We need a hydraulic clamshell grab for excavators of 25 to 35 t. The buyer is an integrator that fits out machines for single sites. The first is a river wharf that unloads sand and silt from barges into a road hopper. They want to hook it on, plug in the hoses and work, and to park it without a stand. Count on 40 a year, at a works cost under €20,000 each.

It has to hold 0.8 m³ level and carry up to 3.6 t of wet sand. It must press with at least 35 kN at each shell's lip, shut within 3 s, and turn endlessly, one turn within 5 s. Keep it under 1.85 m wide for the hopper, under 2.4 m across the open shells for the truck, and under 2.4 t empty. It should hang plumb as the boom moves, with at least 15° free to each side, and keep its load if a supply hose bursts. It works in wet sand all year. The driver greases it daily, and worn joints get changed in the yard.

The coupler is of the CW kind: two 76 mm pins, 508 mm apart along the tool, the rear one 56 mm higher, with 710 mm over the tool's hooks. Those are my estimates, so check them against the coupler before we cut. The excavator gives 120 l/min at 35 MPa for the shells and 10 l/min at 18 MPa for turning, through ISO 16028 couplings of size 19 and 12.5. We're an ordinary attachment builder: cutting, bending, welding, turning, milling and painting in house, with foundries, forges, gear cutters, heat treaters and platers nearby. We can't line-bore a finished frame.

**Design reasoning**

**What hangs, and what pushes back**

By size the grab should weigh about 1.8 t; adding up its parts gives about 2.05 t. With 3.6 t of sand that is 5.65 t, or 55 kN. I take 80 kN to cover a jerk of the boom. The second case is a shell blocked by a stone while both cylinders push. The third is a sideways pull at the shut lips once the free swing is used up; I set that limit at 10 kN.

**Two cylinders outside a narrow column**

One cylinder inside the column would be well protected. For the same force at 35 MPa it needs a bore of 141 mm. With the 46 mm that my barrel adds to its bore, it would be 187 mm across, and the column is only 162 mm wide inside. It would also need a crosshead. So two cylinders of 100 mm bore stand outside, each pushing 275 kN (35 MPa × 7,854 mm²).

Each acts on its shell at an arm of 172 mm when open, 245 mm in mid travel and 193 mm when shut. With the lip 950 mm from the hinge, that gives 50, 71 and 56 kN before friction. The stroke is 321 mm for 82° of swing. At 60 l/min each, the rods move at 127 mm/s.

The column is two 19 mm plates closed by bent 9.5 mm walls. The upper cylinder pins stand 122 mm off the plates, so each push bends its plate with 34 kN·m. A 12.7 mm diaphragm ties the plates together behind the brackets.

**Keeping the shells in step**

Two cylinders on one circuit move the easier shell first. Toothed segments would couple the shells, but sand packs between teeth. A crossed link on two 130 mm arms does it with two sealed pins. Its worst case is near the shut end: 53 kN·m over an arm of 88 mm is 606 kN. The link's 80 mm bushes then bear 126 MPa over 60 mm of length.

**Shells: hard steel only where sand rubs**

Skin and side walls are 6.35 mm wear steel of 450 HB; the lip is 25.4 mm thick, with 12.7 mm strips on its edge and corners. Frames, rims and tubes are S355, which costs less. Cast or pressed shells would need patterns or dies that 40 grabs a year must pay for; cut and rolled plate needs neither.

A 194 × 18 mm tube carries each shell's torque. If one corner takes the full effort of both cylinders, 135 kN·m on a section modulus of 803,000 mm³ gives 168 MPa, against a shear yield of about 200 MPa. Bending outside the hinge lug comes on top; skin, lip and rim share it, and a proof load must show the sum.

**Hinges without line boring**

Each shell turns on two 70 mm pins. In the blocked case, cylinder and link together load one shell's hinges with about 830 kN, or 415 kN per lug: 54 MPa in double shear of a solid pin. Lugs, hinge plates, levers and brackets are bored first, then welded in on a ground mandrel. The pins have 0.25 mm of play to accept what remains. Pins are hardened 42CrMo4 and bushes case-hardened 16MnCr5, and both can be replaced.

**Cylinders that keep their rods out of the sand**

A 159 mm steel guard travels with the rod and slides over the barrel. No port or pipe can stand in its way, so both ports sit in the cap. Oil for opening runs down a 2 mm gap between liner and jacket. The liner's wall averages 184 MPa (35 MPa × 100 / 19 mm), and the jacket's 234 MPa at its counterbores (35 MPa × 127 / 19 mm). If the opening hose is left unplugged, shutting the shells multiplies this by 1.56 to 365 MPa, past yield, and the jacket can burst. A relief valve must pass oil from the opening to the closing line just above 35 MPa, whatever the pressure there. As that oil joins the pump's, the shells snap shut in 0.9 s, a blow that lips and link must be sized for, and the valve must take 213 l/min (120 l/min × 0.64 / 0.36, the shares of rod side and rod in the piston's area). The 60 mm rod, taken as a bar over the full 1,062 mm between pins, buckles at 1.17 MN, four times the push.

**Turning, with the oil through the middle**

A bought four-point ring, 145 × 300 × 50 mm, carries the load. A pinion on a toothed ring would allow a smaller motor, but the 200 mm oil swivel leaves only 34 mm to the barrel around it. So a 630 cm³ orbital motor hangs under the swivel's stem and drives the column one to one. Its flat-faced dog floats in a slot, so the shaft carries no weight.

Taking 4.5 t of sand and shells at a radius of 0.6 m, the inertia is 1,600 kg·m²; the rated 1,660 N·m brings it to 95°/s in 1.6 s. The head is 42CrMo4 with a hardened, ground stem for the rotary seals.

**Hanging from the coupler**

Two crossed pins let the grab hang plumb. The upper one, 80 mm thick, sees 49 MPa in bending at 80 kN (40 kN × 61 mm). The lower one allows 21° each way, until a flat nose meets a block. There, 10 kN at the shut lips becomes 267 kN at 103 mm from the pin, and 25 kN·m of tilt on the ring. The worst of the eight inner ring screws then takes about 81 kN, or 516 MPa in an M16 of class 10.9.

**Oil lines**

A counterbalance valve on the column locks the closing side of both cylinders. A tee block on the other shoulder feeds the opening side. Opening with 120 l/min sends 188 l/min back, because the piston's area is 1.56 times the rod side's; the valve is rated for 240 l/min. Each circuit has one plug and one socket of its own size, so no hose fits another's place.

**Building and greasing it**

Weldments come first, with the bored plates held on mandrels, then paint. The shells are pinned to the link, the column set over them, and the cylinders pinned on. Head, ring, swivel and motor are built as one cartridge and lowered into the barrel. Hoses, hanger and adapter follow. Fifteen nipples serve the joints and the ring.

**Check against the brief**

- Payload, 3.6 t: to be tested. The hanger's pins see 49 and 73 MPa in bending (lower one: 40 kN × 38.7 mm), against a yield above 300 MPa; the weldments need a proof load and the ring its supplier's confirmation. Filling is a limit too: 3.6 t of wet sand is about 1.7 m³, a full heap.
- Excavators of 25 to 35 t: not shown; their lift tables must be checked for 5.65 t at the wharf's reach.
- Level volume, 0.8 m³: met, about 0.89 m³ from the shell's section.
- Lip force, 35 kN: met, 50 kN at the weakest point, fully open, before friction.
- Shutting in 3 s: met, 2.5 s at 120 l/min.
- Endless turning, one turn in 5 s: 3.8 s at full speed by displacement, 4.6 s from rest with a full load; to be tested, as the motor's leakage can use up the margin; then a 500 cm³ motor is needed (about 4.3 s).
- Width, 1,850 mm: met, 1,637 mm over the strips. Open span, 2,400 mm: met, 2,149 mm.
- Mass, 2.4 t: to be weighed; estimates run from 1.8 to 2.05 t.
- Free swing, 15°: met, 21°.
- Burst supply hose: met by the valve's position. The short hoses between valve and cylinders are not covered, and one that bursts drops the sand: each cap needs its own holding valve, bolted to its closing port, at the cost of a second valve.
- Parking: met, on the open lips, 2,124 × 1,580 mm, with the folded adapter inside them.
- Coupler fit: drawn to the given sizes; to be checked before cutting.
- Supply pressures and coupling sizes: met by the bought parts' ratings (35 MPa, motor 18 MPa). The made barrels' 234 MPa needs a fatigue sum at the welds before release. The 188 l/min that return through a size 19 coupling on opening are to be tested.
- Daily greasing and joint changes in the yard: met, with nipples, pressed bushes and nutted pins.
- Wet sand all year: not shown; the lower joints are sealed, but wear must be measured on the first grab.
- Cost, €20,000: not costed; the parts must be priced before release. Cut plate without tooling, wear steel only where needed, and a bought ring and motor serve it.

The ring's tilt limit, estimated at 25 kN·m, forbids dragging the grab sideways, but drivers will do it, and a broken ring drops the grab. Ring, screws and stops must be sized for the side pull of the excavator's slewing drive, still to be worked out; the barrel may have to grow. The model that follows still lacks this ring, the cap valves and the relief valve, and all three hold up its release.

Two weak spots stay open. Trapped oil is the only brake on turning; the buyer must say whether slow creep is allowed, or the motor needs a brake. On opening, the return oil runs at 12 m/s through the 18 mm ways and 14 m/s through the 12 mm ways in the caps, which costs pressure and heat; the loss must be worked out, and the ways widened to suit.

design.py (build123d, millimetres) builds the pieces and their assembly, and ends with product, the parts list, where each made piece names the folder of its shop programs. Its other words: bodies: what moves as one, the first standing still; joins: how the copies of a body hold; joints: a tree, each at 0 in the pose drawn; holds_by: the pair that keeps a setting, or hand, or load; stops: copies that meet at the end of a range; loops: pins that close a linkage; cables: drawn only; order: each copy with the way it comes from, and how far; show: about six seconds of the product at work; stands: false if it is held, hung or bolted down; mounted: what a wall, door or bench holds; part_of: the larger machine; digs: goes into the ground; carries: the load of its use; yearly: how many are made in a year; spec: the ratings, loads, sizes and flows of such a product; drives: what moves each axis; tools: tool points with their payload; tolerances: datums, sizes and fits that matter, by piece. Part 1 of 3:

FILE: design.py
"""Hydraulic clamshell grab for an excavator: coupler adapter, cardan hanger, endless rotator, column, two cylinders, two shells."""

from collections import namedtuple
from functools import cache
from math import asin, atan2, cos, degrees, hypot, pi, radians, sin, tan

from build123d import *


# ---------------------------------------------------------------- stock and standards
T2, T3, T5, T6, T8, T10, T13, T16, T19, T25, T32, T38, T76 = 1.52, 3.04, 4.76, 6.35, 7.94, 9.53, 12.7, 15.88, 19.05, 25.4, 31.75, 38.1, 76.2  # plate
Thread = namedtuple("Thread", "d pitch drill")
M6, M8, M12 = Thread(6, 1, 5), Thread(8, 1.25, 6.8), Thread(12, 1.75, 10.2)
M16, M20, M10_FINE, M30_FINE = Thread(16, 2, 14), Thread(20, 2.5, 17.5), Thread(10, 1, 9), Thread(30, 2, 28)
M42_FINE, M48_FINE, M130_FINE = Thread(42, 3, 39), Thread(48, 3, 45), Thread(130, 2, 128)
G14, G12, G34 = Thread(13.16, 1.337, 11.8), Thread(20.96, 1.814, 19), Thread(26.44, 1.814, 24.5)  # ISO 228 pipe threads
PORT_THREAD, PORT_DRILL = 16, 22  # depths of an ISO 1179 port
LEAD_IN = 1  # chamfer at the mouth of each bore and the end of each shaft
EDGE_BREAK = 0.3  # cut edges are dressed with a hand grinder or scraper before painting
SEAL_LEAD = 30  # degrees of a lead-in that a seal passes
DRILL_POINT, REAM_STOCK = 0.5 / tan(radians(118 / 2)), 0.5  # in diameters; on the diameter
BUSH_PRESS, BUSH_CLOSING = 0.09, 0.1  # a bush's bore is ground larger by what it closes when it is pressed in
LIGHT_PRESS, SEAL_SQUEEZE = 0.03, 0.15  # dowels and bearing races; share of a seal's groove depth


def polar(radius, angle, about=(0, 0)):
    return about[0] + radius * cos(radians(angle)), about[1] + radius * sin(radians(angle))


def heading(a, b):
    return degrees(atan2(b[1] - a[1], b[0] - a[0]))


def apart(a, b):
    return hypot(b[0] - a[0], b[1] - a[1])


# ---------------------------------------------------------------- shells: (x, z) of the right one, open
SHELL_W, SHELL_SWING = 1580, 82
LIP_X, LIP_H = 1062, 210
LIP_BEVEL = 30  # on the inside
LIP_L = SHELL_W / 2  # two lengths, butt welded and ground flush, as no machine bevels the whole width
HINGE_X = 155
HINGE = (HINGE_X, (HINGE_X + (LIP_X - HINGE_X) * cos(radians(SHELL_SWING))) / sin(radians(SHELL_SWING)))  # the lips meet on the centre plane
EDGE_RISE = 90 - SHELL_SWING  # the side edges stand upright when shut
SKIN_R, SKIN_ARC, SKIN_CENTRE = 1050, 41, (0, LIP_H)
RIM_W, RIM_T, FRAME_T = 100, T16, T16
SKIN_T, SIDE_WALL_T = T6, T6
RIM_ROOT = polar(SKIN_R - SKIN_T, SKIN_ARC, SKIN_CENTRE)
RIM_TIP = polar(RIM_W, SKIN_ARC + 90, RIM_ROOT)
FRAME_NOSE, FRAME_SEAM = (197, 300), 238  # the side bar is butt welded to the frame so far up from the nose
BAR_SLOPE = heading(FRAME_NOSE, RIM_TIP)
FRAME_OUTLINE = [(LIP_X, 0.5), (LIP_X, LIP_H), (1030, LIP_H), (985, 157, 12), (632, 207, 70), (476, 356, 150), (446, 476, 90), (741, 860, 60),
                 polar(RIM_T, SKIN_ARC, RIM_ROOT), polar(RIM_T, SKIN_ARC, RIM_TIP), RIM_TIP, (*FRAME_NOSE, 115), (*polar(663, 180 - EDGE_RISE, (LIP_X, 0.5)), 30)]
WALL_EDGE = [(728, 866), (432, 479, 100), (463, 349, 160), (624, 188, 80), (LIP_X - T25, 130)]  # laps behind the frame
SLING_HOLE, SLING_HOLE_D = (698, 876), 50
PLUGS, PLUG_D = [(832, 502), (804, 298)], 64
STRIP_H, CORNER_STRIP_L = 40, 432
GUSSET, GUSSET_T, GUSSET_DOWN = (130, 100), T8, 4  # between side bar and rim
LATTICE_ROWS, LATTICE_PITCH, LATTICE_BEAD = 7, 16, 6
TOOTH_SEATS, TOOTH_PITCH, TOOTH_SEAT_Z, TOOTH_SEAT_D, TOOTH_SEAT_HOLE = 5, 320, 160, 84, 44  # blind rings inside the lip, to be drilled through if teeth are ordered
TUBE, TUBE_D, TUBE_CAP_D = (352, 308), 194, 172
TUBE_WALL = 18  # one length from frame to frame; levers and lugs are welded on with a throat of 12
WELD_GAP = 0.4  # on the diameter, where one welded piece sits in another; the welder dresses a tight one
LIFTING_EYE_W, LIFTING_EYE_H, LIFTING_EYE_R, LIFTING_EYE_HOLE = 115, 70, 48, 56
LUG_Y, LUG_R, LUG_GAP = 311, 82, 84
STOP_Z, STOP_H = 480, 56  # opening stop
SADDLE_R, LEVER_RING_R, LEVER_R = 114, 120, 62
ROD_PIN = polar(245, 52, HINGE)
LEFT_THROAT, RIGHT_THROAT = (188, 447, -50), (90, 420, -150)  # hollows of the levers that clear the rod guard
LEFT_BELLY, TIMING_R = (165, 103, -110), 85  # the hollow clears the other shell's lever
TIMING_ARM, TIMING_ANGLE = 130, 44.5  # a crossed link on two equal arms; it stalls at 606 kN if one shell is blocked at full pressure
UPPER_TIMING = polar(TIMING_ARM, 180 - TIMING_ANGLE + SHELL_SWING / 2, HINGE)  # on the left shell
LOWER_TIMING = polar(TIMING_ARM, 180 + TIMING_ANGLE + SHELL_SWING / 2, HINGE)  # on the right shell
LEFT_TIMING = (-UPPER_TIMING[0], UPPER_TIMING[1])
LINK_L, LINK_R, LINK_WAIST, LINK_WAIST_R = apart(LEFT_TIMING, LOWER_TIMING), 88, 90, 50
FORK_GAP = 78  # between brackets and between levers

# ---------------------------------------------------------------- column
COLUMN_X, COLUMN_TOP, COLUMN_FLOOR, FOOT_TOP = 100, 1340, 435, 510
COLUMN_INSIDE, COLUMN_NECK = 2 * (COLUMN_X - T19), COLUMN_TOP - T25
ARCH_Y, ARCH_Z = 150, 505  # room for the timing link and its pins
COLUMN_EDGE = [(ARCH_Y, ARCH_Z, 20), (ARCH_Y, COLUMN_FLOOR), (LUG_Y + LUG_GAP / 2, COLUMN_FLOOR), (LUG_Y + LUG_GAP / 2, FOOT_TOP), (398, FOOT_TOP),
               (458, 628, 70), (138, 1120, 220), (138, COLUMN_NECK)]
HAND_HOLE, HAND_HOLE_Z = (300, 180, 70), 635  # a hose passes through it, and a spanner to the fittings inside
WALL_Y, WALL_BEND_R, WALL_SLOPE, WALL_RETURN = 105, 15, 37, 22
WALL_LEGS = [225, 514, 90]
WALL_LEGS.append((COLUMN_NECK - WALL_LEGS[0] - WALL_LEGS[1] * cos(radians(WALL_SLOPE)) - WALL_LEGS[2] - FOOT_TOP) / cos(radians(WALL_RETURN)))
WALL_BENDS = [-WALL_SLOPE, WALL_SLOPE, WALL_RETURN]
SIGHT_HOLE_DOWN, SIGHT_HOLE_D = 37, 52
BLOCK_X, BLOCK_DOWN = 25, 292  # valve or tee block, across and down the slope
DATA_PLATE, DATA_STUDS = (135, 74), [(-40, 22), (40, 22)]
DATA_STUD, DATA_STUD_HEAD = (5, 10), (8.8, 3.2)  # ISO 8746 grooved studs, driven into drilled holes
HINGE_PLATE_R, HINGE_PLATE_TOP = 83, 132
FLOOR_L, DRAIN_D = 2 * (LUG_Y - LUG_GAP / 2), 30
DIAPHRAGM_L, DIAPHRAGM_Z = 2 * (WALL_Y - T10), COLUMN_NECK - WALL_LEGS[0] + 6  # ties the column plates behind the brackets, just above the walls' first bend
TOP_PLATE_D, TOP_PLATE_BORE = 386, 80
CYLINDER_PIN, BRACKET_R, BRACKET_TAIL = (222, 1214), 85, 940

# ---------------------------------------------------------------- cylinders: lengths run from the upper pin towards the rod's pin
BORE, ROD_D, PRESSURE = 100, 60, 35  # MPa
CYLINDER_L = apart(CYLINDER_PIN, ROD_PIN)
STROKE = apart(CYLINDER_PIN, polar(apart(HINGE, ROD_PIN), heading(HINGE, ROD_PIN) - SHELL_SWING, HINGE)) - CYLINDER_L
EYE_R, EYE_FOOT, EYE_FOOT_W = 62, 90, 96
ROD_EYE_FOOT, ROD_EYE_FLANK, ROD_EYE_NIPPLE = 66, 18, 30
JACKET_D, JACKET_BORE = 146, 123
# Cap and neck each seat with a lip in a counterbore of the jacket. It centres them, holds the length against shrinkage,
# and backs a butt weld through the whole wall above it
REGISTER_D, REGISTER_L, ROOT_GAP = 127, 8, 2
LIP_D, BARREL_BEVEL = REGISTER_D - 0.1, (JACKET_D - REGISTER_D) / 2
CAP_L, CAP_PORT, CAP_PORT_FACE, OILWAY_D = 62, 24, 70, 12
CAP_GALLERY_D, CAP_GALLERY_L, CAP_SPIGOT, CAP_RECESS = 112, 6, 19, (52, 32)  # the recess takes the piston's screw
CAP_SEAT = CAP_L + CAP_GALLERY_L
CAP_TOP = CAP_SEAT + CAP_SPIGOT
CAP_SLANT, CAP_SLANT_R, CAP_SLANT_D, CAP_SLANT_L = 25, 54, 10, 40  # from the opening port to the gallery, and so to the gap round the liner
CAP_PORTS = {270: CAP_PORT_FACE, 90: 34}  # closing and opening, with the depth of their drillings
LINER_D, LINER_LEAD, LINER_EDGE = 119, 3, 2.5
LINER_FLOAT = 0.4  # the liner is faced so much shorter than the depth measured in its welded barrel, so that the gland's flange seats
NECK_L, NECK_THREAD = 124, 32  # its seal bore and thread lie clear of the weld's shrinkage, and the bore runs on past the gland's backup ring
GLAND_L, GLAND_SPIGOT, GLAND_FLANGE, GLAND_THREAD = 86, 14, 10, 36
GLAND_FLUTES, GLAND_FLUTE_R, GLAND_FLUTE_W, GLAND_FLUTE_L = 4, 52, 20, 20  # lead the opening oil round the liner's end
GLAND_LOCK_Z = NECK_L - 15  # set screw
Groove = namedtuple("Groove", "d z w")  # floor diameter, start, width
O_RING, O_RING_DEPTH, O_RING_W, BACKUP_W = 3, 2.35, 4.15, 1.5
CAP_GROOVE = Groove(BORE - 2 * O_RING_DEPTH, CAP_SEAT + 8, O_RING_W + 2 * BACKUP_W)
GLAND_GROOVE = Groove(JACKET_BORE - 2 * O_RING_DEPTH, 27, O_RING_W + BACKUP_W)
ROD_BANDS = [Groove(63, z, 9.7) for z in (6, 21)]  # for fabric-phenolic guide strip 9.5 x 1.5
ROD_SEALS = [Groove(70, z, 8) for z in (42, 60)]  # sections as in ISO 5597
WIPER, WIPER_MOUTH, WIPER_H = Groove(68, GLAND_L - 7, 5), 65.5, 8  # ISO 6195 type A housing, open for the lip
END_ROOM = 5  # of stroke left at each end
PISTON_AT, PISTON_L, PISTON_STEP = EYE_FOOT + CAP_TOP + END_ROOM, 46, (82, 3)
PISTON_BANDS = [Groove(BORE - 3, z, 9.7) for z in (4, 29.3)]  # for fabric-phenolic guide strip 9.5 x 1.5
PISTON_SEAL = Groove(BORE - 15.5, 18.35, 6.3)  # ISO 7425-1 housing
PISTON_WEB, PISTON_HOLE, PISTON_SCREW_L = 32, 31, 80  # the screw is drawn up to 280 kN, at 1400 Nm, with the rod held by its eye
PISTON_GROOVE = Groove(ROD_D + 2 * O_RING_DEPTH, PISTON_WEB + 5, O_RING_W)
RELIEF_W, SPANNER_HOLE, GLAND_SPANNER_R = 5, (8, 8), 54
ROD_AT = PISTON_AT + PISTON_WEB
ROD_L, ROD_THREAD = CYLINDER_L - ROD_EYE_FOOT - ROD_AT, PISTON_SCREW_L - PISTON_WEB + 4
ROD_LEAD, ROD_BEVEL = 2, 20  # the weld to the eye fills the bevel: 2500 mm2, and 70 MPa at the full pull
LINER_AT, JACKET_AT = EYE_FOOT + CAP_SEAT, EYE_FOOT + CAP_L - REGISTER_L
GLAND_AT = round(PISTON_AT + PISTON_L + STROKE + END_ROOM)
NECK_AT = GLAND_AT + GLAND_L - GLAND_FLANGE - NECK_L
JACKET_L = NECK_AT + REGISTER_L - JACKET_AT
LINER_L = GLAND_AT + GLAND_SPIGOT - LINER_FLOAT - LINER_AT
GUARD_D, GUARD_WALL, GUARD_L = 159, 4.5, 420
GUARD_GAP = 32  # the guard's lower end is open, and stands so far off the rod's eye; it clears the levers to the end of the stroke
GUARD_AT = CYLINDER_L - ROD_EYE_FOOT - GUARD_GAP - GUARD_L
GUARD_SCRAPER = Groove(153, 8, 10)  # centres the guard on the barrel and keeps the spoil out; it passes the neck's weld, which is ground flush
GUARD_STRAP, GUARD_SCREWS = (100, 30), (37, 56)  # two straps hang it on the rod's eye; their screws lie so far from the pin
GUARD_STRAP_T, GUARD_STRAP_END, GUARD_STRAP_R = T10, 14, 5  # thicker than its screws, so that they keep their preload
GUARD_POCKET, GUARD_POCKET_DEPTH, GUARD_POCKET_LEAD = (60, GUARD_STRAP[1] + 0.4), 2, 4  # each strap slides into a pocket of the eye, and stops on its end
GUARD_POCKET_Y = GUARD_STRAP_END - GUARD_SCREWS[0] - GUARD_POCKET[0] / 2

# ---------------------------------------------------------------- rotator
FOOT_D, FOOT_H, FOOT_BOLTS, FOOT_PCD, DOWEL_ANGLES, FOOT_DOWEL = 400, 90, 12, 350, (75, 255), (16, 40)
FOOT_HOLE, FOOT_SINK = 17.5, (26, 19)  # for M16 screws, which stand far enough off the barrel for an angle driver
BARREL_D, BARREL_WALL, BARREL_SEAT = 292, 12, 4
FLANGE_D, FLANGE_Z, FLANGE_H, FLANGE_BORE, FLANGE_FLOOR = 345, 1787, 63, 239, 23
FLANGE_SEAM = Groove(FLANGE_D - 4, 25, 4)  # the seam round its rim; the flange is one piece
BARREL_AT = COLUMN_TOP + FOOT_H - BARREL_SEAT
BARREL_L = FLANGE_Z - BARREL_AT
WINDOW_Z, WINDOW, WINDOW_R = 1731, 82, 16
NOTCH_ANGLE, NOTCH_W, NOTCH_H, NOTCH_R = 200, 40, 20, 5
RING_BORE, RING_SPLIT, RING_D, RING_H, RING_STEP, RING_BALL = 145, 222, 300, 45, 5, 20  # slewing ring 145 x 300 x 50
OUTER_BOLTS, OUTER_PCD, INNER_BOLTS, INNER_PCD = 12, 270, 8, 175
RING_Z = FLANGE_Z + FLANGE_FLOOR
HEAD_D, HEAD_H, HEAD_Z = 230, 65, RING_Z + RING_STEP + RING_H
STEM_D, STEM_L, STEM_SHOULDER, HEAD_PILOT = 130, 195, 69.5, RING_BORE - 0.05
STEM_FIT, STEM_LEAD, SLEEVE_BORE = STEM_D - 0.05, 1.5, STEM_D + 0.1  # the stem is hardened and ground; its seals bridge 0.08 a side
HEAD_PORT_Z, HEAD_PORT_FACE, OILWAY_R = 33, 112, 40
FEED_D, FEED_SINK = 18, 22  # for the 188 l/min that return on opening; countersunk and polished where the seals pass
FEED_PAST = 4  # each oilway ends so far past the axis of its cross hole, and leaves 5 over the plate's screw holes
Plug = namedtuple("Plug", "thread length collar high key")
LARGE_PLUG, SMALL_PLUG = Plug(G12, 14, 26, 4, 10), Plug(G14, 12, 18, 3, 6)  # DIN 908; their collars seal on the floor of the head's recess
PLUG_RUN_OUT, PLUG_ROOM_D = 3, 110  # the eye's spigot is a ring round the plugs
GREASE_ANGLES, GREASE_RECESS = (211, 239), (20, 6)  # two sunk nipples for the slewing ring
GREASE_THREAD, GREASE_WAY_R = 8, 98
SLEEVE_D, SLEEVE_Z, SLEEVE_L, SLEEVE_PORT_FACE = 200, 1669, 121, 97
CLOSE_Z, OPEN_Z = 1748, 1712  # ring grooves of the sleeve
SHELL_PORTS, MOTOR_PORTS = {135: CLOSE_Z, 45: OPEN_Z}, (0, 90)  # round the head
SLEEVE_PORTS = {270: CLOSE_Z, 90: OPEN_Z}
SLEEVE_OIL = [Groove(156, z - SLEEVE_Z - FEED_D / 2, FEED_D) for z in (OPEN_Z, CLOSE_Z)]
SLEEVE_SEALS = [Groove(141, z - SLEEVE_Z - 2.1, 4.2) for z in (OPEN_Z - 18, OPEN_Z + 18, CLOSE_Z + 18)]  # ISO 7425-2 housings
SLEEVE_BANDS = [Groove(133, z, 6.3) for z in (11, SLEEVE_L - 17.3)]  # for guide strip 6.1 x 1.5
SLEEVE_WIPERS = [Groove(136, z, 4.2) for z in (4, SLEEVE_L - 8.2)]
KEY_R, KEY_Z, KEY_SCREWS = 140, FLANGE_Z - 8, (-10, 10)  # takes the sleeve round with the barrel
NECK_D, EYE_FLANGE_H, EYE_SPIGOT, EYE_T, EYE_FLAT_DOWN = 138, 40, (120, 4), 100, 76
EYE_HOLE, EYE_SINK = 17.5, (26, 17)  # for M16 screws
EYE_HEAD_R, NOSE_W, NOSE_TOP, NOSE_ROOT_R = 80, 64, 113, 9.5  # the nose swings between the hanger's stops
HEAD_FLOOR, EYE_Z, CROSS_Z = HEAD_H - EYE_SPIGOT[1] - 1, HEAD_Z + HEAD_H, 2095
MOTOR_PLATE_D, MOTOR_PLATE_T, MOTOR_PLATE_SEAT = 232, 24, 4
MOTOR_Z = HEAD_Z - STEM_L + MOTOR_PLATE_SEAT - MOTOR_PLATE_T
PLATE_SCREWS = [polar(46, a) for a in (45, 135, 225, 315)]
PLATE_THREAD, PLATE_RELIEF = (26, 30), (13.5, 6)  # tapped and drilled depth; the thread starts under a relief, so that the screws stretch over 13.5
PLATE_DOWELS, PLATE_DOWEL, PLATE_DOWEL_DEPTH = [polar(46, a) for a in (180, 270)], (12, 50), 17
MOTOR_SLOT = 1  # the motor takes one dowel in a hole, and the other in a slot that points at it
MOTOR_OILWAYS, FACE_SEAL_D = [polar(OILWAY_R, a) for a in MOTOR_PORTS], 22
MOTOR_STUDS = [polar(100, a) for a in (45, 135, 225, 315)]  # holes of the ISO 3019-2 four-hole flange, size 160
MOTOR_D, MOTOR_L, MOTOR_FLANGE, SHAFT_OUT = 160, 240, (180, 22), 60
MOTOR_BEARING = Groove(80, -160, 30)
SPLINES, SPLINE_CORE, SHAFT_D, SPLINE_W = 8, 46, 54, 9  # ISO 14 spline 8 x 46 x 54
COUPLING, COUPLING_Z = (120, 70, 50), 4  # a flat-faced dog, drawn on the spline by a screw; it floats in its slot, so that the motor carries no weight
COUPLING_WASHER_D, COUPLING_WASHER_T, SHAFT_THREAD = 70, T19, 36  # the thick washer lets its screw stretch
DRIVE_PLATE, DRIVE_SLOT, DRIVE_LEAD = (180, 150, 15), (COUPLING[0] + 24, COUPLING[1] + 0.4, 10), 2.5
DRIVE_SCREWS, DRIVE_DOWELS = [(x, y) for x in (-50, 50) for y in (-56, 56)], [(0, -56), (0, 56)]

# ---------------------------------------------------------------- hanger: from the cross pin
CROSS_TILT, SWING_TILT = 21, 99
HANGER_L, HANGER_BASE_Z, HANGER_BASE, HANGER_BASE_T = 505, 120, (420, 200), T38
HANGER_LUG_R, HANGER_LUG_W, HANGER_GAP = 70, 400, EYE_T + 2
CROSS_STOP_L, CROSS_STOP_H = 80, 45  # blocks between the lugs; each meets the eye's nose flat, 103 from the pin
CROSS_STOP_X = (NOSE_W / 2 + (HANGER_BASE_Z - CROSS_STOP_H / 2) * sin(radians(CROSS_TILT))) / cos(radians(CROSS_TILT))
STRAP_GAP, STRAP_W, STRAP_R = 320, 180, 70
BOSS_D, COLLAR_L, CROSS_BOLT_OUT, CROSS_BOLT_HOLE = 120, 55, 32, 16.5
SWING_PIN_D, SWING_PIN_ENDS = 80, (-300, 255)
STRAP_BORE, BOSS_BORE = SWING_PIN_D + 0.25, SWING_PIN_D + 1  # the bosses allow for welding
CROSS_BOLT_X = STRAP_GAP / 2 + T32 + CROSS_BOLT_OUT

# ---------------------------------------------------------------- adapter: (along, up) from the top of its base
# The hooks are of the CW kind, with estimated sizes: check them against the coupler before cutting.
ADAPTER_W, ADAPTER_T, ADAPTER_PIN = 710, T16, (513, -356)
ADAPTER_EDGE = [(178, -20, 25), (305, -205), (ADAPTER_W / 2 + T19, -205), (ADAPTER_W / 2 + T19, 490)]
HOOK_SEAT, REAR_SEAT, SEAT_R = (470, 110), (-38, 166), 39  # for coupler pins of 76; the hook's mouth is 79
CHEEK_OUTLINE = [(-218, 0, 0), (500, 40, 40), (495, 96, 90), (481, 178, 7), (476, 165, 7), (*HOOK_SEAT, -SEAT_R), (175, 12, 220), (52, 202, 20),
                 (*REAR_SEAT, -SEAT_R), (-114, 223, 14), (-192, 186, 6), (-176, 132, 4), (-127, 145, -6), (-116, 114, -6), (-226, 32, 8)]
BRIDGE_OUTLINE = [(-135, 0), (-85, 0), (-124, 121), (-166, 203), (-208, 180), (-173, 99)]
RIBS, RIB_H = (332, 100), 115
ADAPTER_EYE, ADAPTER_EYE_R, ADAPTER_EYE_HOLE = (412, 46), 42, 36
ADAPTER_LUG_X, ADAPTER_LUG_R, ADAPTER_LUG_TOE = 134, 88, -10
SWING_BOSS_D, SWING_BOSS_L, SWING_BOSS_X, SWING_NIPPLE = 130, 88, 115, -24  # both are welded in on one mandrel
WEB_AT, WEB_H, LUG_WINDOW, LUG_WINDOW_D = 420, 230, (300, -135), 130
WEB_SNIPE = 55  # the web's corners at the base are cut off: they clear the lugs' welds, and let rain and spoil out

# ---------------------------------------------------------------- holes by which wide pieces are screwed to the mill's fixture plate
JIG_HOLE = 8
LUG_JIG, HINGE_PLATE_JIG = [(170, 460), (160, 380), (240, 400)], [(-110, 400), (110, 400), (-50, 235), (50, 235)]
LEFT_LEVER_JIG, RIGHT_LEVER_JIG = [(150, 345), (210, 250), (365, 430)], [(220, 290), (255, 210), (365, 430)]
BRACKET_JIG, HANGER_LUG_JIG, STRAP_JIG = [(130, 1285), (130, 1150), (120, 1030)], [(-120, 85), (120, 85), (0, 95)], [(-45, -100), (45, -100), (0, -310)]
HOUSING_JIG, MOTOR_PLATE_JIG = ([polar(radius, start + turn) for turn in (0, 120, 240)] for radius, start in ((162, 45), (100, 0)))

# ---------------------------------------------------------------- pins and bushes
Pin = namedtuple("Pin", "d play grip head_d head_h flat thread greased")
PIN_FLOAT = 1.5  # the nut seats on the pin's shoulder, and leaves the welded fork free
PIN_PLAY = 0.25  # plates that share an axis are bored first, and welded in last on one ground mandrel
HINGE_PIN = Pin(70, PIN_PLAY, LUG_GAP + 2 * T25 + PIN_FLOAT, 105, 18, 45, M48_FINE, True)
CROSS_PIN = Pin(60, PIN_PLAY, HANGER_GAP + 2 * T25 + PIN_FLOAT, 90, 18, 38, M48_FINE, True)
CLEVIS_PIN = Pin(60, PIN_PLAY, FORK_GAP + 2 * T32 + PIN_FLOAT, 82, 14, 34, M42_FINE, False)
TIMING_PIN = HINGE_PIN._replace(d=80, grip=CLEVIS_PIN.grip)
PIN_THREAD_L, PIN_RELIEF, PIN_RECESS, GREASE_HOLE, WASHER_T = 62, (4.6, 6), 8, 5, 8
PIN_CROSS_HOLE = 8  # wide enough for a deburring tool to reach the greaseway
KEEPER, KEEPER_GAP = (16, 40), 1
Bush = namedtuple("Bush", "bore seat length groove_z fed")
HINGE_BUSH, CROSS_BUSH = Bush(HINGE_PIN.d + BUSH_CLOSING, 85, 62, 0, False), Bush(CROSS_PIN.d + BUSH_CLOSING, 75, EYE_T, 0, False)
LINK_BUSH, EYE_BUSH = Bush(TIMING_PIN.d + BUSH_CLOSING, 95, 68, 0, False), Bush(CLEVIS_PIN.d + BUSH_CLOSING, 75, 68, 0, True)
SWING_BUSH = Bush(STRAP_BORE + BUSH_CLOSING, 95, SWING_BOSS_L, SWING_NIPPLE, True)  # the swing pin is ground stock
GREASE_GROOVE, DUST_SEAL_W, THIN_SEAL_W = (1, 6), 7, 4

# ---------------------------------------------------------------- hydraulics
BLOCK = (70, 90, 62)
BLOCK_PORT_Z, BLOCK_BACK, BLOCK_PILOT, BLOCK_SCREWS, BLOCK_SLOT_W, BLOCK_GALLERY = 42, -22, 12, [(26, 35), (-26, -35)], 36, 16
BLOCK_PINS, BLOCK_PIN, BLOCK_PIN_HOLE = [(-x, y) for x, y in BLOCK_SCREWS], (6, 16), (6.4, 8)  # pressed into the wall; they locate each block
# Each fitting is a sealed stud adaptor and a hose tail with a swivel nut, so that elbows point any way; drawn as one piece
Fitting = namedtuple("Fitting", "thread flats hose reach angle hexagon", defaults=[12])
SUPPLY_ELBOW, SLEEVE_ELBOW, CYLINDER_ELBOW = Fitting(G34, 32, 28, 22, 30), Fitting(G34, 32, 28, 68, 55, 62), Fitting(G12, 27, 22, 22, 90)
LARGE_END, SMALL_END, PILOT_END = Fitting(G34, 32, 28, 16, 0), Fitting(G12, 27, 22, 16, 0), Fitting(G14, 19, 13, 16, 0)
CYLINDER_BEND, FERRULE_L = CYLINDER_ELBOW._replace(angle=45), 60
# ISO 16028 flat-face couplings: size 19 for the shells and 12.5 for turning, a plug and a socket each, so that no line fits another's place
Quick = namedtuple("Quick", "hose bore d nose length")
LARGE_QUICK, SMALL_QUICK = Quick(LARGE_END.hose, 19, 46, 30, 190), Quick(SMALL_END.hose, 12.5, 38, 24.5, 175)

UP = (Align.CENTER, Align.CENTER, Align.MIN)
DOWN = (Align.CENTER, Align.CENTER, Align.MAX)


# ================================================================ sketches and features that many pieces share
def rounded(corners):
    """A polygon; a third number on a corner is its radius."""
    with BuildSketch(mode=Mode.PRIVATE) as sketch:
        with BuildLine():
            Polyline(*[corner[:2] for corner in corners], close=True)
        make_face()
        for x, y, radius in (corner for corner in corners if len(corner) == 3):
            fillet(sketch.vertices().sort_by_distance((x, y, 0))[0], radius)
    return sketch.sketch


def wrapped(circles):
    """The outline that runs anticlockwise round circles (x, y, radius) on their tangents: 0 is a corner, a negative radius a hollow."""
    ways = [heading(a, b) - 90 - degrees(asin((b[2] - a[2]) / apart(a, b))) for a, b in zip(circles, circles[1:] + circles[:1])]
    with BuildSketch(mode=Mode.PRIVATE) as sketch:
        with BuildLine():
            for k, circle in enumerate(circles):
                before, radius = circles[k - 1], circle[2]
                Line(polar(before[2], ways[k - 1], before), polar(radius, ways[k - 1], circle))
                if radius:
                    turn = (ways[k] - ways[k - 1]) % (360 if radius > 0 else -360)
                    ThreePointArc(*[polar(radius, ways[k - 1] + turn * share, circle) for share in (0, 0.5, 1)])
        make_face()
    return sketch.sketch


def both_sides(half):
    return half + [(-corner[0], *corner[1:]) for corner in reversed(half)]


def step(d, z0, z1, mode=Mode.ADD):
    """A turned step about Z."""
    with Locations((0, 0, min(z0, z1))):
        Cylinder(d / 2, abs(z1 - z0), align=UP, mode=mode)


def groove_outside(groove):
    with BuildSketch(Plane.XY.offset(groove.z), mode=Mode.PRIVATE) as band:
        Circle(groove.d)
        Circle(groove.d / 2, mode=Mode.SUBTRACT)
    extrude(band.sketch, amount=groove.w, mode=Mode.SUBTRACT)


def groove_inside(groove):
    step(groove.d, groove.z, groove.z + groove.w, Mode.SUBTRACT)


def taper(d, z, width, length):
    """Takes off the edge of diameter d at z: by width outward, and by length along Z."""
    with BuildSketch(Plane.XZ, mode=Mode.PRIVATE) as wedge:
        add(rounded([(d / 2, z), (d / 2 + width, z), (d / 2, z + length)]))
    revolve(wedge.sketch, Axis.Z, mode=Mode.SUBTRACT)


def seal_lead(width):
    return width / tan(radians(SEAL_LEAD))


def rims(part, d, *heights):
    """The round edges of that diameter, at those heights or at any."""
    return [edge for edge in part.edges().filter_by(GeomType.CIRCLE)
            if abs(2 * edge.radius - d) < 0.001 and (not heights or any(abs(edge.arc_center.Z - z) < 0.001 for z in heights))]


def radial(radius, angle, z):
    """A place on a round face: Z points outward, X along the axis."""
    return Location(Plane((*polar(radius, angle), z), x_dir=(0, 0, 1), z_dir=(*polar(1, angle), 0)))


def sunk(d, depth):
    """A hole with a flat floor."""
    Cylinder(d / 2, depth, align=DOWN, mode=Mode.SUBTRACT)


def drilled(d, depth):
    """A hole that ends in the point of a twist drill."""
    sunk(d, depth)
    with Locations((0, 0, -depth)):
        Cone(0, d / 2, DRILL_POINT * d, align=DOWN, mode=Mode.SUBTRACT)


def tapped(thread, depth, drill_depth=None):
    sunk(thread.d, depth)
    drilled(thread.drill, drill_depth or depth + 3 * thread.pitch)


def reamed(d, depth):
    sunk(d, depth)
    drilled(round(d - REAM_STOCK, 1), depth)


def jig_holes(places):
    with Locations(*places):
        Hole(JIG_HOLE / 2)


def spot_d(thread):
    return round(thread.d + 13)


def port(thread):
    """A spot-faced hydraulic port."""
    Cylinder(spot_d(thread) / 2, 10, align=UP, mode=Mode.SUBTRACT)
    tapped(thread, PORT_THREAD, PORT_DRILL)


def bolt_circle(d, count, start=0):
    return [polar(d / 2, start + 360 * k / count) for k in range(count)]


def break_edges(plate):
    chamfer(plate.faces().filter_by(Axis.Z).edges(), EDGE_BREAK)


def flat_bar(length, width, thickness):
    with BuildPart() as part:
        with BuildSketch():
            Rectangle(length, width)
        extrude(amount=thickness / 2, both=True)
        break_edges(part)
    return part.part


def disc(d, thickness, hole=0):
    with BuildPart() as part:
        with BuildSketch():
            Circle(d / 2)
            if hole:
                Circle(hole / 2, mode=Mode.SUBTRACT)
        extrude(amount=thickness / 2, both=True)
    return part.part


@cache
def ring(bore, d, length):
    with BuildPart() as part:
        with BuildSketch():
            Circle(d / 2)
            Circle(bore / 2, mode=Mode.SUBTRACT)
        extrude(amount=length)
    return part.part


FOOT_HOLES, FOOT_DOWELS = bolt_circle(FOOT_PCD, FOOT_BOLTS), [polar(FOOT_PCD / 2, a) for a in DOWEL_ANGLES]
OUTER_HOLES, INNER_HOLES = bolt_circle(OUTER_PCD, OUTER_BOLTS, 7.5), bolt_circle(INNER_PCD, INNER_BOLTS, 22.5)


# ================================================================ shells
def make_skin():
    with BuildPart() as part:
        with BuildSketch(Plane.XZ.offset(-LIP_H)):
            with Locations((SKIN_R - SKIN_T / 2, 0)):
                Rectangle(SKIN_T, SHELL_W)
        revolve(axis=Axis((*SKIN_CENTRE, 0), (0, 0, 1)), revolution_arc=SKIN_ARC)
        chamfer(part.edges(), EDGE_BREAK)
    return part.part


def make_lip():
    with BuildPart() as part:
        with BuildSketch(Plane.YZ):
            Polygon((0, 0), (LIP_H, 0), (LIP_H, T25), (T25 / tan(radians(LIP_BEVEL)), T25), align=None)
        extrude(amount=LIP_L / 2, both=True)
        chamfer(part.faces().sort_by(Axis.Y)[-1].edges().filter_by(Axis.X), EDGE_BREAK)
    return part.part


def make_lip_strip():
    return flat_bar(SHELL_W + 2 * (FRAME_T + T13), STRIP_H, T13)


def make_corner_strip():
    end = polar(CORNER_STRIP_L, 180 - EDGE_RISE)
    with BuildPart() as part:
        extrude(rounded([(0, 0), (0, STRIP_H), (end[0], end[1] + STRIP_H), end]), amount=T13 / 2, both=True)
        break_edges(part)
    return part.part


def make_rim():
    return flat_bar(SHELL_W, RIM_W, RIM_T)


def make_lifting_eye():
    with BuildPart() as part:
        extrude(wrapped([(-LIFTING_EYE_W / 2, 0, 0), (LIFTING_EYE_W / 2, 0, 0), (0, LIFTING_EYE_H, LIFTING_EYE_R)]), amount=RIM_T / 2, both=True)
        with Locations((0, LIFTING_EYE_H)):
            Hole(LIFTING_EYE_HOLE / 2)
        break_edges(part)
    return part.part


def make_side_wall():
    skin_start = polar(SKIN_R - SKIN_T, 0, SKIN_CENTRE)
    with BuildPart() as part:
        with BuildSketch():
            with BuildLine():
                ThreePointArc(skin_start, polar(SKIN_R - SKIN_T, SKIN_ARC / 2, SKIN_CENTRE), RIM_ROOT)
                Line(RIM_ROOT, skin_start)
            make_face()
            add(rounded([*WALL_EDGE, (LIP_X - T25, LIP_H), skin_start, RIM_ROOT, polar(15, SKIN_ARC + 90, RIM_ROOT)]))
            with Locations(*PLUGS):
                Circle((PLUG_D + WELD_GAP) / 2, mode=Mode.SUBTRACT)
        extrude(amount=SIDE_WALL_T / 2, both=True)
        break_edges(part)
    return part.part


def make_wall_plug():
    return disc(PLUG_D, T5)


def frame_half(upper, hole, d):
    """The side's frame above or below its seam."""
    with BuildPart() as part:
        with BuildSketch():
            add(rounded(FRAME_OUTLINE))
            with Locations(polar(FRAME_SEAM, BAR_SLOPE, FRAME_NOSE)):
                Rectangle(SHELL_W, TUBE_D * 2, rotation=BAR_SLOPE, align=(Align.MIN, Align.CENTER), mode=Mode.INTERSECT if upper else Mode.SUBTRACT)
        extrude(amount=FRAME_T / 2, both=True)
        with Locations(hole):
            Hole(d / 2)
        break_edges(part)
    return part.part


def make_side_frame():
    return frame_half(False, TUBE, TUBE_CAP_D + WELD_GAP)


def make_side_bar():
    return frame_half(True, SLING_HOLE, SLING_HOLE_D)


def make_rim_gusset():
    with BuildPart() as part:
        extrude(rounded([(0, 0), (GUSSET[0], 0), (0, GUSSET[1])]), amount=GUSSET_T / 2, both=True)
        break_edges(part)
    return part.part


def make_corner_lattice():
    leg, mesh = (LATTICE_ROWS + 2.5) * LATTICE_PITCH, LATTICE_PITCH * 2 ** 0.5 - LATTICE_BEAD
    with BuildPart() as part:
        with BuildSketch():
            add(rounded([(0, 0, 3), (leg, 0, 5), (0, leg, 5)]))
            with Locations(*[(LATTICE_PITCH * (i + 1), LATTICE_PITCH * (k + 1)) for i in range(LATTICE_ROWS) for k in range(i % 2, LATTICE_ROWS - i, 2)]):
                Rectangle(mesh, mesh, rotation=45, mode=Mode.SUBTRACT)
        extrude(amount=T3 / 2, both=True)
    return part.part


def make_tooth_seat():
    return disc(TOOTH_SEAT_D, T3, TOOTH_SEAT_HOLE)


def make_tube_cap():
    return disc(TUBE_CAP_D, T8)


def make_torque_tube():
    return ring(TUBE_D - 2 * TUBE_WALL, TUBE_D, SHELL_W)


def make_hinge_lug():
    """Sits on the tube as a saddle; its horn meets the opening stop."""
    horn_x, horn_top = COLUMN_X + T38, STOP_Z + STOP_H / 2
    with BuildPart() as part:
        extrude(wrapped([(*HINGE, LUG_R), (*polar(SADDLE_R, 268, TUBE), 0), (*polar(SADDLE_R, 92, TUBE), 0), (262, 500, -60),
                         (horn_x + 32, horn_top - 8, 12), (horn_x + 8, horn_top - 8, 8), (horn_x - 20, STOP_Z - STOP_H / 2 - 4, -20)]), amount=T76 / 2, both=True)
        break_edges(part)
        with Locations(TUBE):
            Hole(TUBE_D / 2)
        with Locations(HINGE):
            Hole(HINGE_BUSH.seat / 2)
        chamfer(rims(part, HINGE_BUSH.seat), LEAD_IN)
        jig_holes(LUG_JIG)
    return part.part


def lever(timing_pin, throat, jig, *belly):
    """Rings the tube, and takes the cylinder's rod and the timing link"""
    with BuildPart() as part:
        extrude(wrapped([(*TUBE, LEVER_RING_R), (*ROD_PIN, LEVER_R), throat, (*timing_pin, TIMING_R), *belly]), amount=T32 / 2, both=True)
        break_edges(part)
        with Locations(TUBE):
            Hole((TUBE_D + WELD_GAP) / 2)
        with Locations(ROD_PIN):
            Hole(CLEVIS_PIN.d / 2)
        with Locations(timing_pin):
            Hole(TIMING_PIN.d / 2)
        chamfer(rims(part, CLEVIS_PIN.d) + rims(part, TIMING_PIN.d), LEAD_IN)
        jig_holes(jig)
    return part.part


def make_left_lever():
    return lever(UPPER_TIMING, LEFT_THROAT, LEFT_LEVER_JIG, LEFT_BELLY)


def make_right_lever():
    return lever(LOWER_TIMING, RIGHT_THROAT, RIGHT_LEVER_JIG)


def make_timing_link():
    with BuildPart() as part:
        waist = LINK_WAIST / 2 + LINK_WAIST_R
        extrude(wrapped([(0, 0, LINK_R), (LINK_L / 2, -waist, -LINK_WAIST_R), (LINK_L, 0, LINK_R), (LINK_L / 2, waist, -LINK_WAIST_R)]), amount=T76 / 2, both=True)
        break_edges(part)
        with Locations((0, 0), (LINK_L, 0)):
            Hole(LINK_BUSH.seat / 2)
        chamfer(rims(part, LINK_BUSH.seat), LEAD_IN)
    return part.part


# ================================================================ column
def wall_corners():
    """The near closing wall in (y, z): each corner of its outer face, with the way that it goes on."""
    corners = [((-WALL_Y, COLUMN_NECK), 270)]
    for leg, bend in zip(WALL_LEGS, WALL_BENDS + [0]):
        at, way = corners[-1]
        corners.append((polar(leg, way, at), way + bend))
    return corners


def on_wall(leg, down, x=0):
    """A place on the outer face of the near closing wall: Z points outward, Y up the wall."""
    at, way = wall_corners()[leg]
    return Location(Plane((x, *polar(down, way, at)), x_dir=(1, 0, 0), z_dir=(0, *polar(1, way - 90))))


BLOCK_SEAT, DATA_SEAT = on_wall(1, BLOCK_DOWN, BLOCK_X), on_wall(2, WALL_LEGS[2] / 2 + 2)


def make_column_plate():
    with BuildPart() as part:
        with BuildSketch():
            add(rounded(both_sides(COLUMN_EDGE)))
            with Locations((0, HAND_HOLE_Z)):
                RectangleRounded(*HAND_HOLE, mode=Mode.SUBTRACT)
        extrude(amount=T19 / 2, both=True)
        break_edges(part)
    return part.part


def make_closing_wall():
    outer, inner = [], []
    for (at, way), bend in zip(wall_corners(), [0] + WALL_BENDS + [0]):
        behind = polar(T10 / cos(radians(bend / 2)), way - bend / 2 + 90, at)
        outer.append((*at, WALL_BEND_R + T10 * (bend > 0)) if bend else at)
        inner.append((*behind, WALL_BEND_R + T10 * (bend < 0)) if bend else behind)
    with BuildPart() as part:
        extrude(Plane.YZ * rounded(outer + inner[::-1]), amount=COLUMN_INSIDE / 2, both=True)
        with Locations(on_wall(0, SIGHT_HOLE_DOWN)):
            sunk(SIGHT_HOLE_D, T10)
        chamfer(rims(part, SIGHT_HOLE_D) + part.edges().filter_by(Axis.X).sort_by(Axis.Z)[:2], EDGE_BREAK)
        with BuildSketch(Plane(BLOCK_SEAT)):
            with Locations((0, (BLOCK_BACK + BLOCK_PILOT) / 2)):
                SlotCenterToCenter(BLOCK_PILOT - BLOCK_BACK, BLOCK_SLOT_W, rotation=90)
        extrude(amount=-T10, mode=Mode.SUBTRACT)
        with Locations(BLOCK_SEAT), Locations(*BLOCK_SCREWS):
            drilled(M8.d, T10)
        with Locations(BLOCK_SEAT), Locations(*BLOCK_PINS):
            sunk(BLOCK_PIN[0] - LIGHT_PRESS, T10)
        with Locations(DATA_SEAT), Locations(*DATA_STUDS):
            drilled(DATA_STUD[0], T10)
    return part.part


def make_data_plate():
    with BuildPart() as part:
        with BuildSketch():
            RectangleRounded(*DATA_PLATE, 4)
            with Locations(*DATA_STUDS):
                Circle(5.5 / 2, mode=Mode.SUBTRACT)
        extrude(amount=T2)
    return part.part


def make_floor_plate():
    with BuildPart() as part:
        with BuildSketch():
            Rectangle(COLUMN_INSIDE, FLOOR_L)
            Circle(DRAIN_D / 2, mode=Mode.SUBTRACT)
        extrude(amount=T10)
    return part.part


def make_diaphragm():
    """Bevelled and welded through to both column plates, then from above to both closing walls, before the top plate goes on."""
    with BuildPart() as part:
        with BuildSketch():
            Rectangle(COLUMN_INSIDE, DIAPHRAGM_L)
            Circle(DRAIN_D / 2, mode=Mode.SUBTRACT)
        extrude(amount=T13)
    return part.part


def make_top_plate():
    with BuildPart() as part:
        Cylinder(TOP_PLATE_D / 2, T25, align=DOWN)
        break_edges(part)
        Hole(TOP_PLATE_BORE / 2)
        with Locations(*FOOT_HOLES, *DRIVE_SCREWS):
            Hole(M16.d / 2)
        with Locations(*FOOT_DOWELS, *DRIVE_DOWELS):
            Hole((FOOT_DOWEL[0] - LIGHT_PRESS) / 2)
    return part.part


def hinge_plate(notched):
    x, z = HINGE
    with BuildPart() as part:
        extrude(wrapped([(-x, z, HINGE_PLATE_R), (x, z, HINGE_PLATE_R), (HINGE_PLATE_TOP, FOOT_TOP, 0), (-HINGE_PLATE_TOP, FOOT_TOP, 0)]), amount=T25 / 2, both=True)
        break_edges(part)
        if notched:
            with Locations((0, FOOT_TOP)):
                Box(2 * COLUMN_X, 2 * (FOOT_TOP - COLUMN_FLOOR), T25, mode=Mode.SUBTRACT)
        with Locations((-x, z), (x, z)):
            Hole(HINGE_PIN.d / 2)
        chamfer(rims(part, HINGE_PIN.d), LEAD_IN)
        jig_holes(HINGE_PLATE_JIG)
    return part.part


def make_outer_hinge_plate():
    return hinge_plate(notched=False)


def make_inner_hinge_plate():
    return hinge_plate(notched=True)


def make_cylinder_bracket():
    shoulder, x, z = TOP_PLATE_D / 2 - 3, *CYLINDER_PIN
    with BuildPart() as part:
        extrude(wrapped([(COLUMN_X, BRACKET_TAIL, 0), (COLUMN_X + 20, BRACKET_TAIL + 14, 14), (x - 54, z - BRACKET_R - 16, -16), (x, z, BRACKET_R),
                         (shoulder + 14, COLUMN_TOP - 3, 0), (shoulder, COLUMN_TOP - 3, 0), (shoulder, COLUMN_NECK, 0), (COLUMN_X, COLUMN_NECK, 0)]), amount=T32 / 2, both=True)
        break_edges(part)
        with Locations(CYLINDER_PIN):
            Hole(CLEVIS_PIN.d / 2)
        chamfer(rims(part, CLEVIS_PIN.d), LEAD_IN)
        jig_holes(BRACKET_JIG)
    return part.part


def make_opening_stop():
    return flat_bar(STOP_H, STOP_H, T38)


def make_pin_keeper():
    return flat_bar(*KEEPER, T13)


# ================================================================ pins and bushes
def headed_pin(pin):
    """The head stands on z = 0; its flat lies against a keeper."""
    shank, thread, tip = pin.d - pin.play, pin.thread.d, -pin.grip - PIN_THREAD_L
    with BuildPart() as part:
        step(pin.head_d, 0, pin.head_h)
        step(shank, 0, -pin.grip)
        step(thread, -pin.grip, tip)
        chamfer(rims(part, pin.head_d, pin.head_h) + rims(part, thread, tip), 2.5)
        chamfer(rims(part, shank, -pin.grip), LEAD_IN)
        groove_outside(Groove(shank - 1, -RELIEF_W, RELIEF_W))  # run-out for the grinding wheel
        groove_outside(Groove(thread - PIN_RELIEF[0], -pin.grip - PIN_RELIEF[1], PIN_RELIEF[1]))
        with Locations((pin.flat, 0, 0)):
            Box(pin.head_d, pin.head_d, pin.head_h, align=(Align.MIN, Align.CENTER, Align.MIN), mode=Mode.SUBTRACT)
        if pin.greased:
            floor = pin.head_h - PIN_RECESS
            step(pin.d - 4, floor, pin.head_h, Mode.SUBTRACT)
            chamfer(rims(part, pin.d - 4, pin.head_h), 0.5)
            with Locations((0, 0, floor)):
                tapped(M10_FINE, 9, floor + pin.grip / 2 + PIN_CROSS_HOLE)
            with Locations(radial(pin.d / 2, 90, -pin.grip / 2)):
                drilled(PIN_CROSS_HOLE, pin.d / 2)
    return part.part


def make_hinge_pin():
    return headed_pin(HINGE_PIN)


def make_cross_pin():
    return headed_pin(CROSS_PIN)


def make_clevis_pin():
    return headed_pin(CLEVIS_PIN)


def make_timing_pin():
    return headed_pin(TIMING_PIN)

def make_swing_pin():
    with BuildPart() as part:
        step(SWING_PIN_D, *SWING_PIN_ENDS)
        chamfer(rims(part, SWING_PIN_D), 3)
        with Locations(radial(0, 90, CROSS_BOLT_X)):
            Hole(CROSS_BOLT_HOLE / 2)
        with Locations(Pos(0, 0, SWING_PIN_ENDS[0]) * Rot(180, 0, 0)):
            tapped(M20, 30)  # for a puller
    return part.part


@cache
def plain_bush(bush):
    d, (deep, wide) = bush.seat + BUSH_PRESS, GREASE_GROOVE
    with BuildPart() as part:
        Cylinder(d / 2, bush.length)
        Hole(bush.bore / 2)
        chamfer(part.edges().filter_by(GeomType.CIRCLE), LEAD_IN)
        groove_inside(Groove(bush.bore + 2 * deep, bush.groove_z - wide / 2, wide))
        if bush.fed:
            groove_outside(Groove(bush.seat - 2 * deep, bush.groove_z - wide / 2, wide))
            with Locations(radial(0, 90, bush.groove_z)):
                Hole(4 / 2)
    return part.part


def make_hinge_bush():
    return plain_bush(HINGE_BUSH)


def make_cross_bush():
    return plain_bush(CROSS_BUSH)


def make_link_bush():
    return plain_bush(LINK_BUSH)


def make_eye_bush():
    return plain_bush(EYE_BUSH)


def make_swing_bush():
    return plain_bush(SWING_BUSH)


def make_thrust_washer():
    return disc(125, T3, HINGE_PIN.d + 0.5)


# ================================================================ cylinders
EYE_NIPPLE, ROD_NIPPLE = radial(EYE_R, 0, 0), radial(EYE_R, ROD_EYE_NIPPLE, 0)
GUARD_SEATS = [Pos(0, -back) * radial(GUARD_D / 2, angle, 0) for angle in (0, 180) for back in GUARD_SCREWS]


def bushed_eye(foot, nipple, screws=()):
    with BuildPart() as part:
        extrude(wrapped([*both_sides(foot)[::-1], (0, 0, EYE_R)]), amount=T76 / 2, both=True)
        Hole(EYE_BUSH.seat / 2)
        chamfer(rims(part, EYE_BUSH.seat), LEAD_IN)
        with Locations(nipple):
            tapped(M10_FINE, 9, EYE_R)
        for seat in screws:
            with Locations(seat):
                tapped(M8, 16)
    return part.part


def make_cylinder_eye():
    return bushed_eye([(EYE_FOOT_W / 2, -EYE_FOOT, 0)], EYE_NIPPLE)


def make_rod_eye():
    """Is welded on the rod, and carries the guard on its flanks"""
    flank, lead = GUARD_D / 2 + GUARD_POCKET_DEPTH, GUARD_POCKET_LEAD
    with BuildPart() as part:
        add(bushed_eye([(flank, -ROD_EYE_FLANK, 0), (flank, lead - ROD_EYE_FOOT, 0), (flank - lead, -ROD_EYE_FOOT, 0)], ROD_NIPPLE, GUARD_SEATS))
        with BuildSketch(Plane.YZ.offset(flank), Plane.YZ.offset(-flank)):
            with Locations((GUARD_POCKET_Y, 0)):
                RectangleRounded(*GUARD_POCKET, GUARD_STRAP_R)
        extrude(amount=GUARD_POCKET_DEPTH, both=True, mode=Mode.SUBTRACT)
    return part.part


CAP_SLANT_SEAT = Pos(0, CAP_SLANT_R, CAP_L) * Rot(-CAP_SLANT, 0, 0)
GLAND_LOCK = radial(JACKET_D / 2, 90, GLAND_LOCK_Z)
FLUTE_ANGLES = [45 + 360 * k / GLAND_FLUTES for k in range(GLAND_FLUTES)]


def welded_end(z, way):
    """Lip and weld bevel at the end z of cap or neck, whose body lies that way."""
    root = z + way * (REGISTER_L + ROOT_GAP)
    groove_outside(Groove(LIP_D, min(z, root), REGISTER_L + ROOT_GAP))
    taper(JACKET_D, root, (LIP_D - JACKET_D) / 2, way * BARREL_BEVEL)
    taper(LIP_D, z, -0.5, way * 0.5)


def make_cylinder_cap():
    with BuildPart() as part:
        step(JACKET_D, 0, CAP_L)
        welded_end(CAP_L, -1)
        step(CAP_GALLERY_D, CAP_L, CAP_SEAT)
        step(BORE - 0.1, CAP_SEAT, CAP_TOP)
        chamfer(rims(part, JACKET_D, 0), 3)
        chamfer(rims(part, BORE - 0.1, CAP_TOP), LEAD_IN)
        groove_outside(CAP_GROOVE)
        with Locations((0, 0, CAP_TOP)):
            sunk(*CAP_RECESS)
            drilled(OILWAY_D, CAP_TOP - CAP_PORT)
        for angle, depth in CAP_PORTS.items():
            with Locations(radial(CAP_PORT_FACE, angle, CAP_PORT)):
                port(G12)
                drilled(OILWAY_D, depth)
        with Locations(CAP_SLANT_SEAT * Pos(0, 0, CAP_SLANT_D)):
            drilled(CAP_SLANT_D, CAP_SLANT_L + CAP_SLANT_D)
    return part.part


def make_cylinder_jacket():
    with BuildPart() as part:
        step(JACKET_D, 0, JACKET_L)
        Hole(JACKET_BORE / 2)
        chamfer(rims(part, JACKET_D), LEAD_IN)
        for z in (0, JACKET_L - REGISTER_L):
            groove_inside(Groove(REGISTER_D, z, REGISTER_L))
    return part.part


def make_cylinder_neck():
    with BuildPart() as part:
        step(JACKET_D, 0, NECK_L)
        Hole(JACKET_BORE / 2)
        welded_end(0, 1)
        chamfer(rims(part, JACKET_BORE, 0), 0.5)
        step(M130_FINE.d, NECK_L - NECK_THREAD, NECK_L, Mode.SUBTRACT)
        groove_inside(Groove(M130_FINE.d + 0.5, NECK_L - NECK_THREAD - RELIEF_W, RELIEF_W))
        taper(JACKET_BORE, NECK_L - NECK_THREAD - RELIEF_W, 1.5, -seal_lead(1.5))
        with Locations(GLAND_LOCK):
            sunk(M6.d, 12)
    return part.part


def make_cylinder_liner():
    with BuildPart() as part:
        step(LINER_D, 0, LINER_L)
        Hole(BORE / 2)
        chamfer(rims(part, LINER_D), LINER_EDGE)  # lets the oil into and out of the gap round the liner
        for z, way in ((0, 1), (LINER_L, -1)):
            taper(BORE, z, LINER_LEAD, way * seal_lead(LINER_LEAD))
    return part.part


def make_gland():
    flange, body, bore = GLAND_L - GLAND_FLANGE, JACKET_BORE - 0.1, ROD_D + 0.5
    with BuildPart() as part:
        step(BORE - 0.1, 0, GLAND_SPIGOT)
        step(body, GLAND_SPIGOT, flange)
        step(M130_FINE.d, flange - GLAND_THREAD, flange)
        step(JACKET_D, flange, GLAND_L)
        Hole(bore / 2)
        step(WIPER_MOUTH, WIPER.z, GLAND_L, Mode.SUBTRACT)
        chamfer(rims(part, BORE - 0.1, 0) + rims(part, JACKET_D, GLAND_L) + rims(part, bore, 0) + rims(part, M130_FINE.d, flange - GLAND_THREAD), LEAD_IN)
        chamfer(rims(part, body, GLAND_SPIGOT), LINER_EDGE)
        chamfer(rims(part, WIPER_MOUTH, GLAND_L), 0.3)
        groove_outside(GLAND_GROOVE)
        groove_outside(Groove(M130_FINE.d - 3, flange - RELIEF_W, RELIEF_W))
        for groove in (*ROD_BANDS, *ROD_SEALS, WIPER):
            groove_inside(groove)
        with BuildSketch():
            with PolarLocations(GLAND_FLUTE_R + GLAND_FLUTE_W / 2, GLAND_FLUTES, FLUTE_ANGLES[0]):
                SlotCenterToCenter(GLAND_FLUTE_W, GLAND_FLUTE_W)
        extrude(amount=GLAND_FLUTE_L, mode=Mode.SUBTRACT)
        with Locations((0, GLAND_SPANNER_R, GLAND_L), (0, -GLAND_SPANNER_R, GLAND_L)):
            drilled(*SPANNER_HOLE)
    return part.part


def make_piston():
    """Sits on the rod's end, and is drawn against it by one screw."""
    d, shoulder = BORE - 0.6, PISTON_L - PISTON_STEP[1]
    with BuildPart() as part:
        step(d, 0, shoulder)
        step(PISTON_STEP[0], shoulder, PISTON_L)
        Hole(PISTON_HOLE / 2)
        step(ROD_D + 0.06, PISTON_WEB, PISTON_L, Mode.SUBTRACT)
        chamfer(rims(part, d, 0) + rims(part, ROD_D + 0.06, PISTON_L), LEAD_IN)
        groove_inside(PISTON_GROOVE)
        for groove in (*PISTON_BANDS, PISTON_SEAL):
            groove_outside(groove)
    return part.part


def make_piston_rod():
    with BuildPart() as part:
        step(ROD_D, 0, ROD_L)
        chamfer(rims(part, ROD_D, ROD_L), ROD_BEVEL)
        taper(ROD_D, 0, -ROD_LEAD, seal_lead(ROD_LEAD))
        with Locations(Rot(180, 0, 0)):
            sunk(M30_FINE.d, ROD_THREAD)
            sunk(M30_FINE.drill, ROD_THREAD + 3 * M30_FINE.pitch)
    return part.part


def make_rod_guard():
    with BuildPart() as part:
        step(GUARD_D, 0, GUARD_L)
        Hole(GUARD_D / 2 - GUARD_WALL)
        chamfer(rims(part, GUARD_D), LEAD_IN)
        groove_inside(GUARD_SCRAPER)
    return part.part


def make_guard_strap():
    """Its first screw stands on the origin"""
    long, wide = GUARD_STRAP
    with BuildPart() as part:
        with BuildSketch():
            with Locations((0, GUARD_STRAP_END - long / 2)):
                RectangleRounded(wide, long, GUARD_STRAP_R)
            with Locations(*[(0, GUARD_SCREWS[0] - back) for back in GUARD_SCREWS]):
                Circle(9 / 2, mode=Mode.SUBTRACT)
        extrude(amount=GUARD_STRAP_T)
    return part.part


# ================================================================ rotator
def make_foot_flange():
    with BuildPart() as part:
        step(FOOT_D, 0, FOOT_H)
        chamfer(rims(part, FOOT_D, FOOT_H), 3)
        chamfer(rims(part, FOOT_D, 0), LEAD_IN)
        Hole(BARREL_D / 2 - BARREL_WALL)
        step(BARREL_D + WELD_GAP, FOOT_H - BARREL_SEAT, FOOT_H, Mode.SUBTRACT)
        with Locations((0, 0, FOOT_H)), Locations(*FOOT_HOLES):
            CounterBoreHole(FOOT_HOLE / 2, FOOT_SINK[0] / 2, FOOT_SINK[1])
        chamfer(rims(part, FOOT_SINK[0], FOOT_H), LEAD_IN)
        with Locations(*FOOT_DOWELS), Locations(Rot(180, 0, 0)):
            reamed(FOOT_DOWEL[0], FOOT_DOWEL[1] / 2 + 2)
        jig_holes(HOUSING_JIG)
    return part.part


def make_rotator_barrel():
    with BuildPart() as part:
        step(BARREL_D, 0, BARREL_L)
        Hole(BARREL_D / 2 - BARREL_WALL)
        with BuildSketch(Plane.XZ):
            with Locations((0, WINDOW_Z - BARREL_AT)):
                RectangleRounded(WINDOW, WINDOW, WINDOW_R)
        extrude(amount=BARREL_D, both=True, mode=Mode.SUBTRACT)
        chamfer([edge for face in part.faces() for window in face.inner_wires() if face.geom_type == GeomType.CYLINDER for edge in window.edges()], EDGE_BREAK)
        with BuildSketch(Plane(radial(0, NOTCH_ANGLE, BARREL_L))):
            RectangleRounded(2 * NOTCH_H, NOTCH_W, NOTCH_R)
        extrude(amount=BARREL_D, mode=Mode.SUBTRACT)
    return part.part


def make_bearing_flange():
    with BuildPart() as part:
        step(FLANGE_D, 0, FLANGE_H)
        Hole(FLANGE_BORE / 2)
        step(RING_D + 0.1, FLANGE_FLOOR, FLANGE_H, Mode.SUBTRACT)  # centres the slewing ring
        chamfer(rims(part, FLANGE_D, FLANGE_H), 3)
        groove_outside(FLANGE_SEAM)
        chamfer(rims(part, FLANGE_D, FLANGE_SEAM.z, FLANGE_SEAM.z + FLANGE_SEAM.w), EDGE_BREAK)
        chamfer(rims(part, RING_D + 0.1, FLANGE_H) + rims(part, FLANGE_D, 0), LEAD_IN)
        with Locations(*OUTER_HOLES):
            Hole(M16.d / 2)
        jig_holes(HOUSING_JIG)
    return part.part


RING_NIPPLES = [radial(HEAD_D / 2 - GREASE_RECESS[1], angle, HEAD_PORT_Z) for angle in GREASE_ANGLES]
